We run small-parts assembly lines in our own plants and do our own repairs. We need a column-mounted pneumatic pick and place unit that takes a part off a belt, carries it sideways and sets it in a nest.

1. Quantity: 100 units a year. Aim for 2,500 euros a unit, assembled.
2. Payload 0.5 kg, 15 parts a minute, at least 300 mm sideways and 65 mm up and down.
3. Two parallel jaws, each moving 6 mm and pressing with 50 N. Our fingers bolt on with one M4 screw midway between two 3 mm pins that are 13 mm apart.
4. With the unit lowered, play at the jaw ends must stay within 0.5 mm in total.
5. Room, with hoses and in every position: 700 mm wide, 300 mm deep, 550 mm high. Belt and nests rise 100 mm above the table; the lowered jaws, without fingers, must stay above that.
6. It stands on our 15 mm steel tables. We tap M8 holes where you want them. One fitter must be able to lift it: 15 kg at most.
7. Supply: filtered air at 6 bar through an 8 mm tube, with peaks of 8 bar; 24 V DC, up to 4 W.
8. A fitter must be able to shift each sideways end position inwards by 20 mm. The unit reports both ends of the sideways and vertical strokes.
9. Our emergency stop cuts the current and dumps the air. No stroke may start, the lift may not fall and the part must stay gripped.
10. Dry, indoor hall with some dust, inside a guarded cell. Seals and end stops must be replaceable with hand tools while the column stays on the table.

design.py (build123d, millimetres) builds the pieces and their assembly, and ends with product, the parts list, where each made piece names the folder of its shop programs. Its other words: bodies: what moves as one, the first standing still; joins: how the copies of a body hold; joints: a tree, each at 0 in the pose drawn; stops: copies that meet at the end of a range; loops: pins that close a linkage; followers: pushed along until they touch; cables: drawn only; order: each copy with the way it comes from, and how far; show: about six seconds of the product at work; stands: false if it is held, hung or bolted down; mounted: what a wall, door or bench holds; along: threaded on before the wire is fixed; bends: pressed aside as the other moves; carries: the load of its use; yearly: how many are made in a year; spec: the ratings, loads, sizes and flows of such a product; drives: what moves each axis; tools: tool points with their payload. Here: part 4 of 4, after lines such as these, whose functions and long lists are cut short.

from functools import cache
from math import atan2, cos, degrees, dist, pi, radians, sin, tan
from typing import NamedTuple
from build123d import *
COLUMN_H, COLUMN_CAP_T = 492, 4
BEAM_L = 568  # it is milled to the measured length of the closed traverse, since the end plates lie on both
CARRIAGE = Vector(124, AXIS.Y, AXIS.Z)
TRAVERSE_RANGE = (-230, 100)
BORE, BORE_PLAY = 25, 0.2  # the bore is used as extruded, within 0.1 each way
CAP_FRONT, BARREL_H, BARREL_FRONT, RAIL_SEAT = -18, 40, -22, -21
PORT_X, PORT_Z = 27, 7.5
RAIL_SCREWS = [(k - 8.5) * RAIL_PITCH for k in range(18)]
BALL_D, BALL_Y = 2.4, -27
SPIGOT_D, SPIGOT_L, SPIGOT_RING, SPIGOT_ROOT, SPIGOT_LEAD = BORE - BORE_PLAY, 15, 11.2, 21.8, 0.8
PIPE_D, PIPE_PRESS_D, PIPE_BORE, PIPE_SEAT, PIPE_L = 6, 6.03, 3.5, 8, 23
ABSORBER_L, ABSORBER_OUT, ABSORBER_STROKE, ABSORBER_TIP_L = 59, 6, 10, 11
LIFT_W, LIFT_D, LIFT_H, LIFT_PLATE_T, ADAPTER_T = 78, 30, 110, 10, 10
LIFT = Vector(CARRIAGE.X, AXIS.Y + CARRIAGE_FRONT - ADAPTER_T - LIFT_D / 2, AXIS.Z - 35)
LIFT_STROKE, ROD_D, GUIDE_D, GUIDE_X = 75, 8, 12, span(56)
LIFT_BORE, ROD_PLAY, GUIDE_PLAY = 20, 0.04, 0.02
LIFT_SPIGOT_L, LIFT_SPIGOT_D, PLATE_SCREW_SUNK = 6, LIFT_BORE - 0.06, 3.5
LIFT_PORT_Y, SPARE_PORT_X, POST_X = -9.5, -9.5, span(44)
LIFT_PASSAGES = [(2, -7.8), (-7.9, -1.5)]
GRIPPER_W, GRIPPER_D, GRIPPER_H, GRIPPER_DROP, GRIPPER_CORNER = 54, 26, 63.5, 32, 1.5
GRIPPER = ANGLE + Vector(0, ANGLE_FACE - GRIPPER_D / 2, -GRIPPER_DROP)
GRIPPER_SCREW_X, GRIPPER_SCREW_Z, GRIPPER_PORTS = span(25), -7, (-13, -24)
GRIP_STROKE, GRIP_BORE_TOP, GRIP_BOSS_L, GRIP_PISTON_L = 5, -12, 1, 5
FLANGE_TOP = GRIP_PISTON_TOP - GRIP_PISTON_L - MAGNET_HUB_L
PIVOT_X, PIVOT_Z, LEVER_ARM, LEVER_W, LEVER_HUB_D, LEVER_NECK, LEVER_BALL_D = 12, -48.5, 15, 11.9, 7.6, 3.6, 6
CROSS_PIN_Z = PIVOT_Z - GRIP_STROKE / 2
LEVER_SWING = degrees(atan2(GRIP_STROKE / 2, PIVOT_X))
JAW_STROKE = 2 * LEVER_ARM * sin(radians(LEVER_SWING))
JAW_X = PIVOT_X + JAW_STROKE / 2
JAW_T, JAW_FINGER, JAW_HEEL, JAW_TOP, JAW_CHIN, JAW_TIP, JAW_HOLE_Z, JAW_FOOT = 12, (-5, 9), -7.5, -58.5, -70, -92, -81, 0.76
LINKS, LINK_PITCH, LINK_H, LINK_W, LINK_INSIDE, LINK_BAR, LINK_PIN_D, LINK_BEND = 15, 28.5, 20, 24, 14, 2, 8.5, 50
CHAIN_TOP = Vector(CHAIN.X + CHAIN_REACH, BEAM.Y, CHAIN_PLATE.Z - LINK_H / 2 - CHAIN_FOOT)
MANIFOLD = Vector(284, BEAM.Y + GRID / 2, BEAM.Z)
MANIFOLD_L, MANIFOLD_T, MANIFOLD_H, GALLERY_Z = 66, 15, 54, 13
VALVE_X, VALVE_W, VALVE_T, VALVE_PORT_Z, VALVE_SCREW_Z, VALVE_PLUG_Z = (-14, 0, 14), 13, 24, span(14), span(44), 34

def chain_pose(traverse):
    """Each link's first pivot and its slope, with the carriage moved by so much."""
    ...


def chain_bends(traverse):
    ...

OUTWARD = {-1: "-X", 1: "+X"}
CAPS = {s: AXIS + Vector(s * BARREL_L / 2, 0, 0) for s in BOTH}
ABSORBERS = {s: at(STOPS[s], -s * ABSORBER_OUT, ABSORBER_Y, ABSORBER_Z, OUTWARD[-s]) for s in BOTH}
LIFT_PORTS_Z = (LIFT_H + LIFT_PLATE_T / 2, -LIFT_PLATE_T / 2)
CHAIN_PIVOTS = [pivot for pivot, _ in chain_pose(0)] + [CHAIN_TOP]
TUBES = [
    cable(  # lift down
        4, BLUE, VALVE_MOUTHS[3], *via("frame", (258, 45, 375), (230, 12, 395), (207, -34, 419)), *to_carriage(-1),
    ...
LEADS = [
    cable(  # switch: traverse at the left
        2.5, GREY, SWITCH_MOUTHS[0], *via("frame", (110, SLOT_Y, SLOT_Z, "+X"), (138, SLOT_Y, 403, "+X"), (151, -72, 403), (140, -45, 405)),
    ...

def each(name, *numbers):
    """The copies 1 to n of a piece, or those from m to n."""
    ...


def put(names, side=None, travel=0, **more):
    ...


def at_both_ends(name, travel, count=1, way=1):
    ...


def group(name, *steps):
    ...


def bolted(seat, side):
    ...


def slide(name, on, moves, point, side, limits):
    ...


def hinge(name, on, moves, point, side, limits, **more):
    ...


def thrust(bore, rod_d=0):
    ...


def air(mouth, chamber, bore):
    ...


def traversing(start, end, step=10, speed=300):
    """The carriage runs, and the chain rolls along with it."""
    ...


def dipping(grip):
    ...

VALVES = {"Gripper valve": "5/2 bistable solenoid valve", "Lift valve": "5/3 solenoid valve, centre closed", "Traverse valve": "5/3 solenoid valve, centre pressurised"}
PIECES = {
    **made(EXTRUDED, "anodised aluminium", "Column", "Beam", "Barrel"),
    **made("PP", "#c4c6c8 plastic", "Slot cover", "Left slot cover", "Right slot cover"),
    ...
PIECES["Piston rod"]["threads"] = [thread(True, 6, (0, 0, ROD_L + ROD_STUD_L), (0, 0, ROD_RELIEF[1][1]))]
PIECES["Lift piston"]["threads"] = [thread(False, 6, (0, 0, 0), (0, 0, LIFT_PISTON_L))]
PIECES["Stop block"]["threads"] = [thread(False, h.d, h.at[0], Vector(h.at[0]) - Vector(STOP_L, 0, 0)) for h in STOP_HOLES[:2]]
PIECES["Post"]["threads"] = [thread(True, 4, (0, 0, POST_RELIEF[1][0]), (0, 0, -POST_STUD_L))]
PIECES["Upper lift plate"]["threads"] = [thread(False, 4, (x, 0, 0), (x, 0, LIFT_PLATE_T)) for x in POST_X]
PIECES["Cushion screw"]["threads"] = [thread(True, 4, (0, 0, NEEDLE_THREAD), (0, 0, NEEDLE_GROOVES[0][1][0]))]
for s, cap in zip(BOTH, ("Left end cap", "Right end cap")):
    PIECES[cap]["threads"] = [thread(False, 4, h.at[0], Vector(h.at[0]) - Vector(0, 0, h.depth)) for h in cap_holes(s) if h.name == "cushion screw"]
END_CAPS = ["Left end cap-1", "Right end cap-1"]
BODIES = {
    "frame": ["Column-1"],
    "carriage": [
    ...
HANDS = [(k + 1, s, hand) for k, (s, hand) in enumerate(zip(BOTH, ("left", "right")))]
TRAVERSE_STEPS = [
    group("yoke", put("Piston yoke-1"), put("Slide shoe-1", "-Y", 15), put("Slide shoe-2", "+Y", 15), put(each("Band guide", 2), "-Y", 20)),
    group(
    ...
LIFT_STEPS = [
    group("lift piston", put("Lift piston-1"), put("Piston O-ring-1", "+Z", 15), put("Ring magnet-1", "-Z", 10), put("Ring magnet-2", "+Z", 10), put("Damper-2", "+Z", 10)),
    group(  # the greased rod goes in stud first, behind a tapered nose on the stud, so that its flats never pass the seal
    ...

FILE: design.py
GRIPPER_STEPS = [
    group("flange", put("Rod flange-1"), put("Flange O-ring-1", "+Z", 10), put("Rod O-ring-1", "-Z", 10)),
    group("gripper drive", put("Gripper piston-1"), put("Piston O-ring-2", "+Z", 10), put("Ring magnet-3", "-Z", 40), put("@flange", "-Z", 35), put("Cross pin-1", "-Y", 15)),
    group(
        "gripper",
        put("Gripper body-1"), put("@gripper drive", "-Z", 50), put("Circlip-1", "-Z", 35),
        *[put(f"Lever-{k}", path=[[s * 3.6, 0, 3.6 * tan(radians(LEVER_SWING))], [0, 0, -25]]) for k, s, _ in HANDS],
        put(each("Pivot pin", 2), "-Y", 30), put(each("Jaw", 2), "-Z", 15), put("Guide bar-1", "-Y", 15), put("Guide bar-2", "+Y", 15), put(each("Bar screw", 4), "-Z", 40),
        put("Dust cap-1", "-Z", 50), put(each("Gripper fitting", 2), "+X", 10),
    ),
]
FRAME_STEPS = [
    group("beam", put("Beam-1"), put(["Slot nut M8-5", "Slot nut M8-6"], "-X", BEAM_L), put(["Chain nut-1", *each("Slot nut M4", 4)], "+X", BEAM_L), put("Slot cover-1", "-Y", 10), put(["Left slot cover-1", "Right slot cover-1"], "+Z", 10)),
    put("Column-1"), put(each("Slot nut M8", 4), "+Z", COLUMN_H), put("Column cap-1", "+Z", 15),
    *[step for k, side in enumerate(("-Y", "+X", "-X", "+X"), 1) for step in (put(f"Gusset bracket-{k}", side, 20), *bolted(k, side))],
    *bolted(7, "+Z"), *bolted(8, "+Z"), put("@beam", "-Y", 30), *bolted(5, "+Y"), *bolted(6, "+Y"),
]
FINAL_STEPS = [
    put("@traverse", "-Y", 30), *at_both_ends("End plate", 20), *at_both_ends("Mounting screw", 25, 4),
    put(each("Washer M8", 9, 10), "-X", 12), put(each("Washer M8", 11, 12), "+X", 12), *at_both_ends("Beam screw", 30, 2),
    put(each("Centring sleeve", 2), "-Y", 10), put("Adapter-1", "-Y", 15), put(each("Adapter screw", 4), "-Y", 30), put(each("Centring sleeve", 3, 4), "-Y", 10),
    put("@lift", "-Y", 20), put(each("Lift screw", 4), "-Y", 45), put("Gripper bracket-1", "-Z", 15), put(each("Bracket screw", 4), "-Z", 25),
    put(each("Centring sleeve", 5, 6), "-Y", 45), put("@gripper", "-Y", 45), put(each("Gripper screw", 2), "+Y", 25),
    group(  # bought as one length, with its pins in
        "chain",
        put("Fixed chain end-1"),
        *[
            step
            for k, (name, slope) in enumerate(zip([*each("Chain link", LINKS), "Moving chain end-1"], [slope - bend / 2 for (_, slope), bend in zip(chain_pose(0), chain_bends(0))] + [180]))
            for step in (put(name, (-cos(radians(slope)), 0, sin(radians(slope))), 25), put(f"Chain pin-{2 * k + 1}", "-Y", 10), put(f"Chain pin-{2 * k + 2}", "+Y", 10))
        ],
    ),
    put("@chain", "+Z", 20), put(each("Button screw", 3, 4), "+Z", 35), put("Chain plate-1", "+Z", 20), put(each("Button screw", 2), "+Z", 20), put(each("Chain end screw", 2), "-Z", 30),
    group(
        "valves",
        put("Manifold-1"), put("Check valve-1", "+X", 50), put("Lift check valve-1", "+X", 40), put(["Supply fitting-1", *each("Silencer", 2)], "+X", 10), put([f"{name}-1" for name in VALVES], "+Y", 10), put(each("Valve screw", 6), "+Y", 35),
        put([*each("Small fitting", 4), *each("Large fitting", 2)], "+Y", 10),
    ),
    put("@valves", "+Y", 20), put("Distributor-1", "+Y", 20), put(each("Rear screw", 4), "+Y", 60), put(each("Cable plug", 10), "+Y", 15),
    put([*each("Relief tie", 2), *each("Cable tie", 2), "Long cable tie-1"], in_place="tied"),
]

product = {
    "name": "Column-mounted pneumatic pick and place unit",
    "yearly": 100,
    "pieces": PIECES,
    "bodies": BODIES,
    # Thread locker goes on every screw that is no setting, and thread sealant on the plugs; neither is listed as a join
    "joins": [
        ["Column cap-1", "Column-1", "press"],  # by the crush ribs of its four pegs
        *[[f"{name}-1", "Beam-1", "snap"] for name in ("Slot cover", "Left slot cover", "Right slot cover")],
        *[[pipe, cap, "press"] for pipe, cap in zip(each("Cushion pipe", 2), END_CAPS)],
        *[[strip, "Barrel-1", "glue"] for strip in each("Magnetic strip", 2)],
        *[[plug, "Guide rail-1", "press"] for plug in each("Rail plug", len(RAIL_SCREWS))],  # their rims are barbed
        *[[switch, "Barrel-1", "clamp"] for switch in each("Switch", 2)],
        *[[switch, "Lift cylinder-1", "clamp"] for switch in each("Switch", 3, 4)],
        ["Disc magnet-1", "Traverse piston-1", "glue"],  # with its poles along the bore, since the switches read the field along their slot
        *[[scraper, "Driver-1", "glue"] for scraper in each("Scraper", 2)],
        *[[pin, "Carriage-1", "press"] for pin in each("Stop pin", 2)],
        *[[name, "Lift cylinder-1", "press"] for name in each("Guide bush", 2)],
        *[[valve, "Manifold-1", "press"] for valve in ("Check valve-1", "Lift check valve-1")],  # a pin then spreads the ribbed end of each
        *[[name, "Lower lift plate-1", "press"] for name in ("Rod bush-1", *each("Guide bush", 3, 4))],
        ["Damper-1", "Lower lift plate-1", "glue"],
        *[[name, "Lift piston-1", "glue"] for name in ("Damper-2", *each("Ring magnet", 2))],
        *[[dowel, "Yoke plate-1", "press"] for dowel in each("Bracket dowel", 2)],
        ["Rod magnet-1", "Guide rod-2", "glue"],
        ["Ring magnet-3", "Gripper piston-1", "glue"],
        ["Cross pin-1", "Gripper piston-1", "press"],
        *[[pin, "Gripper body-1", "press"] for pin in each("Pivot pin", 2)],
        ["Dust cap-1", "Gripper body-1", "snap"],
        ["Relief tie-1", "Fixed chain end-1", "tie"],
        ["Relief tie-2", "Moving chain end-1", "tie"],
    ],
    # The axes pinch at their ends as on any such unit: it works inside the guard of the cell that it serves
    "joints": [
        slide("traverse", "frame", "carriage", CARRIAGE + Vector(0, BALL_Y, 0), "+X", TRAVERSE_RANGE),
        slide("lift", "carriage", "slide", LIFT, "+Z", (0, LIFT_STROKE)),
        slide("grip", "slide", "gripper piston", GRIPPER + Vector(0, 0, FLANGE_TOP), "+Z", (0, GRIP_STROKE)),
        *[hinge(f"{hand} lever", "slide", f"{hand} lever", GRIPPER + Vector(s * PIVOT_X, 0, PIVOT_Z), "+Y" if s > 0 else "-Y", (0, 2 * LEVER_SWING)) for _, s, hand in HANDS],
        *[slide(f"{hand} jaw", "slide", f"{hand} jaw", GRIPPER + Vector(s * JAW_X, 0, -GRIPPER_H), OUTWARD[-s], (0, JAW_STROKE)) for _, s, hand in HANDS],
        *[slide(f"{hand} absorber", "frame", f"{hand} plunger", ABSORBERS[s].position, OUTWARD[s], (0, ABSORBER_STROKE)) for _, s, hand in HANDS],
        *[hinge(f"chain {k + 1}", f"link {k}" if k else "frame", f"link {k + 1}", CHAIN_PIVOTS[k], "+Y", (-bend, LINK_BEND - bend), limp=True) for k, bend in enumerate(chain_bends(0))],
    ],
    "stops": [
        *[{"joint": "traverse", "at": TRAVERSE_RANGE[k - 1], "between": [f"Stop pin-{k}", f"Stop screw-{k}"]} for k, _, _ in HANDS],
        {"joint": "lift", "at": 0, "between": ["Lift piston-1", "Damper-1"]},
        {"joint": "lift", "at": LIFT_STROKE, "between": ["Damper-2", "Upper lift plate-1"]},
        {"joint": "grip", "at": 0, "between": ["Gripper piston-1", "Rod flange-1"]},
        {"joint": "grip", "at": GRIP_STROKE, "between": ["Gripper piston-1", "Gripper body-1"]},
    ],
    "loops": [
        {"between": [f"link {LINKS}", "carriage"], "at": list(CHAIN_TOP), "axis": [0, 1, 0]},
        *[{"type": "slot", "between": [f"{hand} lever", "gripper piston"], "at": list(GRIPPER + Vector(0, 0, CROSS_PIN_Z)), "axis": [0, 1, 0], "along": [s * PIVOT_X, 0, GRIP_STROKE / 2]} for _, s, hand in HANDS],
        *[{"type": "slot", "between": [f"{hand} jaw", f"{hand} lever"], "at": list(GRIPPER + Vector(s * JAW_X, 0, PIVOT_Z - LEVER_ARM * cos(radians(LEVER_SWING)))), "axis": [0, 1, 0], "along": [0, 0, 1]} for _, s, hand in HANDS],
    ],
    "followers": [{"joint": f"{hand} absorber", "between": [f"Absorber plunger-{k}", f"Anvil screw-{k}"], "toward": -1} for k, _, hand in HANDS],
    # Both bands are fixed at their ends, and the hump in each travels with the yoke; it is drawn at one place
    "bends": [*[["Sealing band-1", name] for name in ("Traverse piston-1", "Piston yoke-1", *each("Band guide", 2), *each("Piston seal", 2), *each("Support ring", 2))], *[["Cover band-1", name] for name in ("Piston yoke-1", *each("Band guide", 2), *each("Scraper", 2))]],
    "drives": [  # piston area by 6 bar; the seals take about a tenth of it
        {"joint": "traverse", "by": ["Barrel-1", "Traverse piston-1"], "rated": thrust(BORE), "peak": thrust(BORE), "speed": 500},
        {"joint": "lift", "by": ["Lift cylinder-1", "Lift piston-1"], "rated": thrust(LIFT_BORE, ROD_D), "peak": thrust(LIFT_BORE), "speed": 300},
        {"joint": "grip", "by": ["Gripper body-1", "Gripper piston-1"], "rated": thrust(LIFT_BORE, ROD_D), "peak": thrust(LIFT_BORE), "speed": 100},
    ],
    "tools": [{"on": "Gripper body-1", "at": list(GRIPPER + Vector(0, 0, JAW_HOLE_Z)), "payload_kg": 0.5}],
    # Air, 6 bar, 110 l/min at most: service unit and soft-start dump valve in the cabinet, to the supply fitting on the manifold.
    #   Traverse valve, by 6 mm tubes: at rest it feeds both sides of the piston, so the carriage stands, and always starts against back pressure.
    #   Lift valve, by 4 mm tubes through the chain: at rest it shuts both chambers, so the lift stays where it is. A check valve before it keeps the lift up if the air fails while it is switched.
    #   Gripper valve, by 4 mm tubes through the chain: it stays as last switched, and lies behind a further check valve of its own.
    # 24 V DC, 0.17 A: the controller's safety low-voltage supply, fused there at 1 A, to the distributor's M16 connector.
    #   Outputs 1 to 6: the two coils of each valve, 42 mA each and one at a time, by a three-core lead with M8 plugs to each valve.
    #   Inputs 1 and 4: the traverse switches; inputs 2 and 3: the lift switches, through the chain; 10 mA each. The grip is timed.
    # The stop button at the cabinet cuts the coils and drops the dump valve: the traverse vents through its throttles, the lift halts, and the grip is kept.
    # No loss of current starts a stroke. At restart the soft-start valve fills both sides of the traverse before a coil is switched.
    # Before work inside the guard, the hand overrides bleed lift and gripper, with the supply dumped.
    #   The check valves hold air back, so both overrides of the lift valve are pressed by turns until no more comes, and only then those of the gripper valve, since the lift's air can reach it; lift and jaws move meanwhile.
    # Each lead has three cores in one sheath, and each tube goes on 11 deep into its fitting
    "cables": TUBES + LEADS,
    "order": TRAVERSE_STEPS + LIFT_STEPS + GRIPPER_STEPS + FRAME_STEPS + FINAL_STEPS,
    "show": [
        *dipping(GRIP_STROKE)[1:], *traversing(0, TRAVERSE_RANGE[0]), *dipping(0), *traversing(*TRAVERSE_RANGE),
        *dipping(GRIP_STROKE), *traversing(TRAVERSE_RANGE[1], 0), *dipping(0)[:2],
    ],
    "carries": [{"on": each("Jaw", 2), "newtons": 5}],
    "stands": False,
    "mounted": [*each("Gusset bracket", 2), *each("Table screw", 2)],
    "spec": {
        "grams": 12000,
        "volts": 24,
        "watts": 4,
        "size": [600, None, 500],
        "work": [{"drive": "grip", "by": "fluid", "out": "right jaw", "travel": 6, "newtons": 50, "rated": thrust(LIFT_BORE, ROD_D)}],
        "loads": [{"in": copy, "bar": 8} for copy in ("Barrel-1", "Lift cylinder-1", "Gripper body-1", "Manifold-1")],
        "mates": [["Manifold-1", "G1/8"], ["Right end cap-1", "G1/8"]],
        "flows": [
            *[air(MANIFOLD + Vector(MANIFOLD_L / 2 + 12, MANIFOLD_T / 2, 0), MANIFOLD + Vector(x, MANIFOLD_T - 1, 0), bore) for x, bore in zip(VALVE_X, (1.5, 3, 3))],
            air(CAPS[1] + Vector(PORT_X, CAP_FRONT + 6, PORT_Z), CAPS[-1] + Vector(SPIGOT_L + PIPE_L - 1, 0, 0), 3),
            air(CAPS[1] + Vector(PORT_X, CAP_FRONT + 6, -PORT_Z), CAPS[1] - Vector(SPIGOT_L + PIPE_L - 1, 0, 0), 3),
            *[air(LIFT + Vector(LIFT_W / 2 - 6, LIFT_PORT_Y, port), LIFT + Vector(*LIFT_PASSAGES[0], z), 1.5) for port, z in zip(LIFT_PORTS_Z, (LIFT_H - LIFT_SPIGOT_L - 1, LIFT_SPIGOT_L + 1))],
            *[air(GRIPPER + Vector(GRIPPER_W / 2 - 6, 0, z), GRIPPER + Vector(LIFT_BORE / 2 + 0.5, 0, z), 1.5) for z in GRIPPER_PORTS],
        ],
    },
}
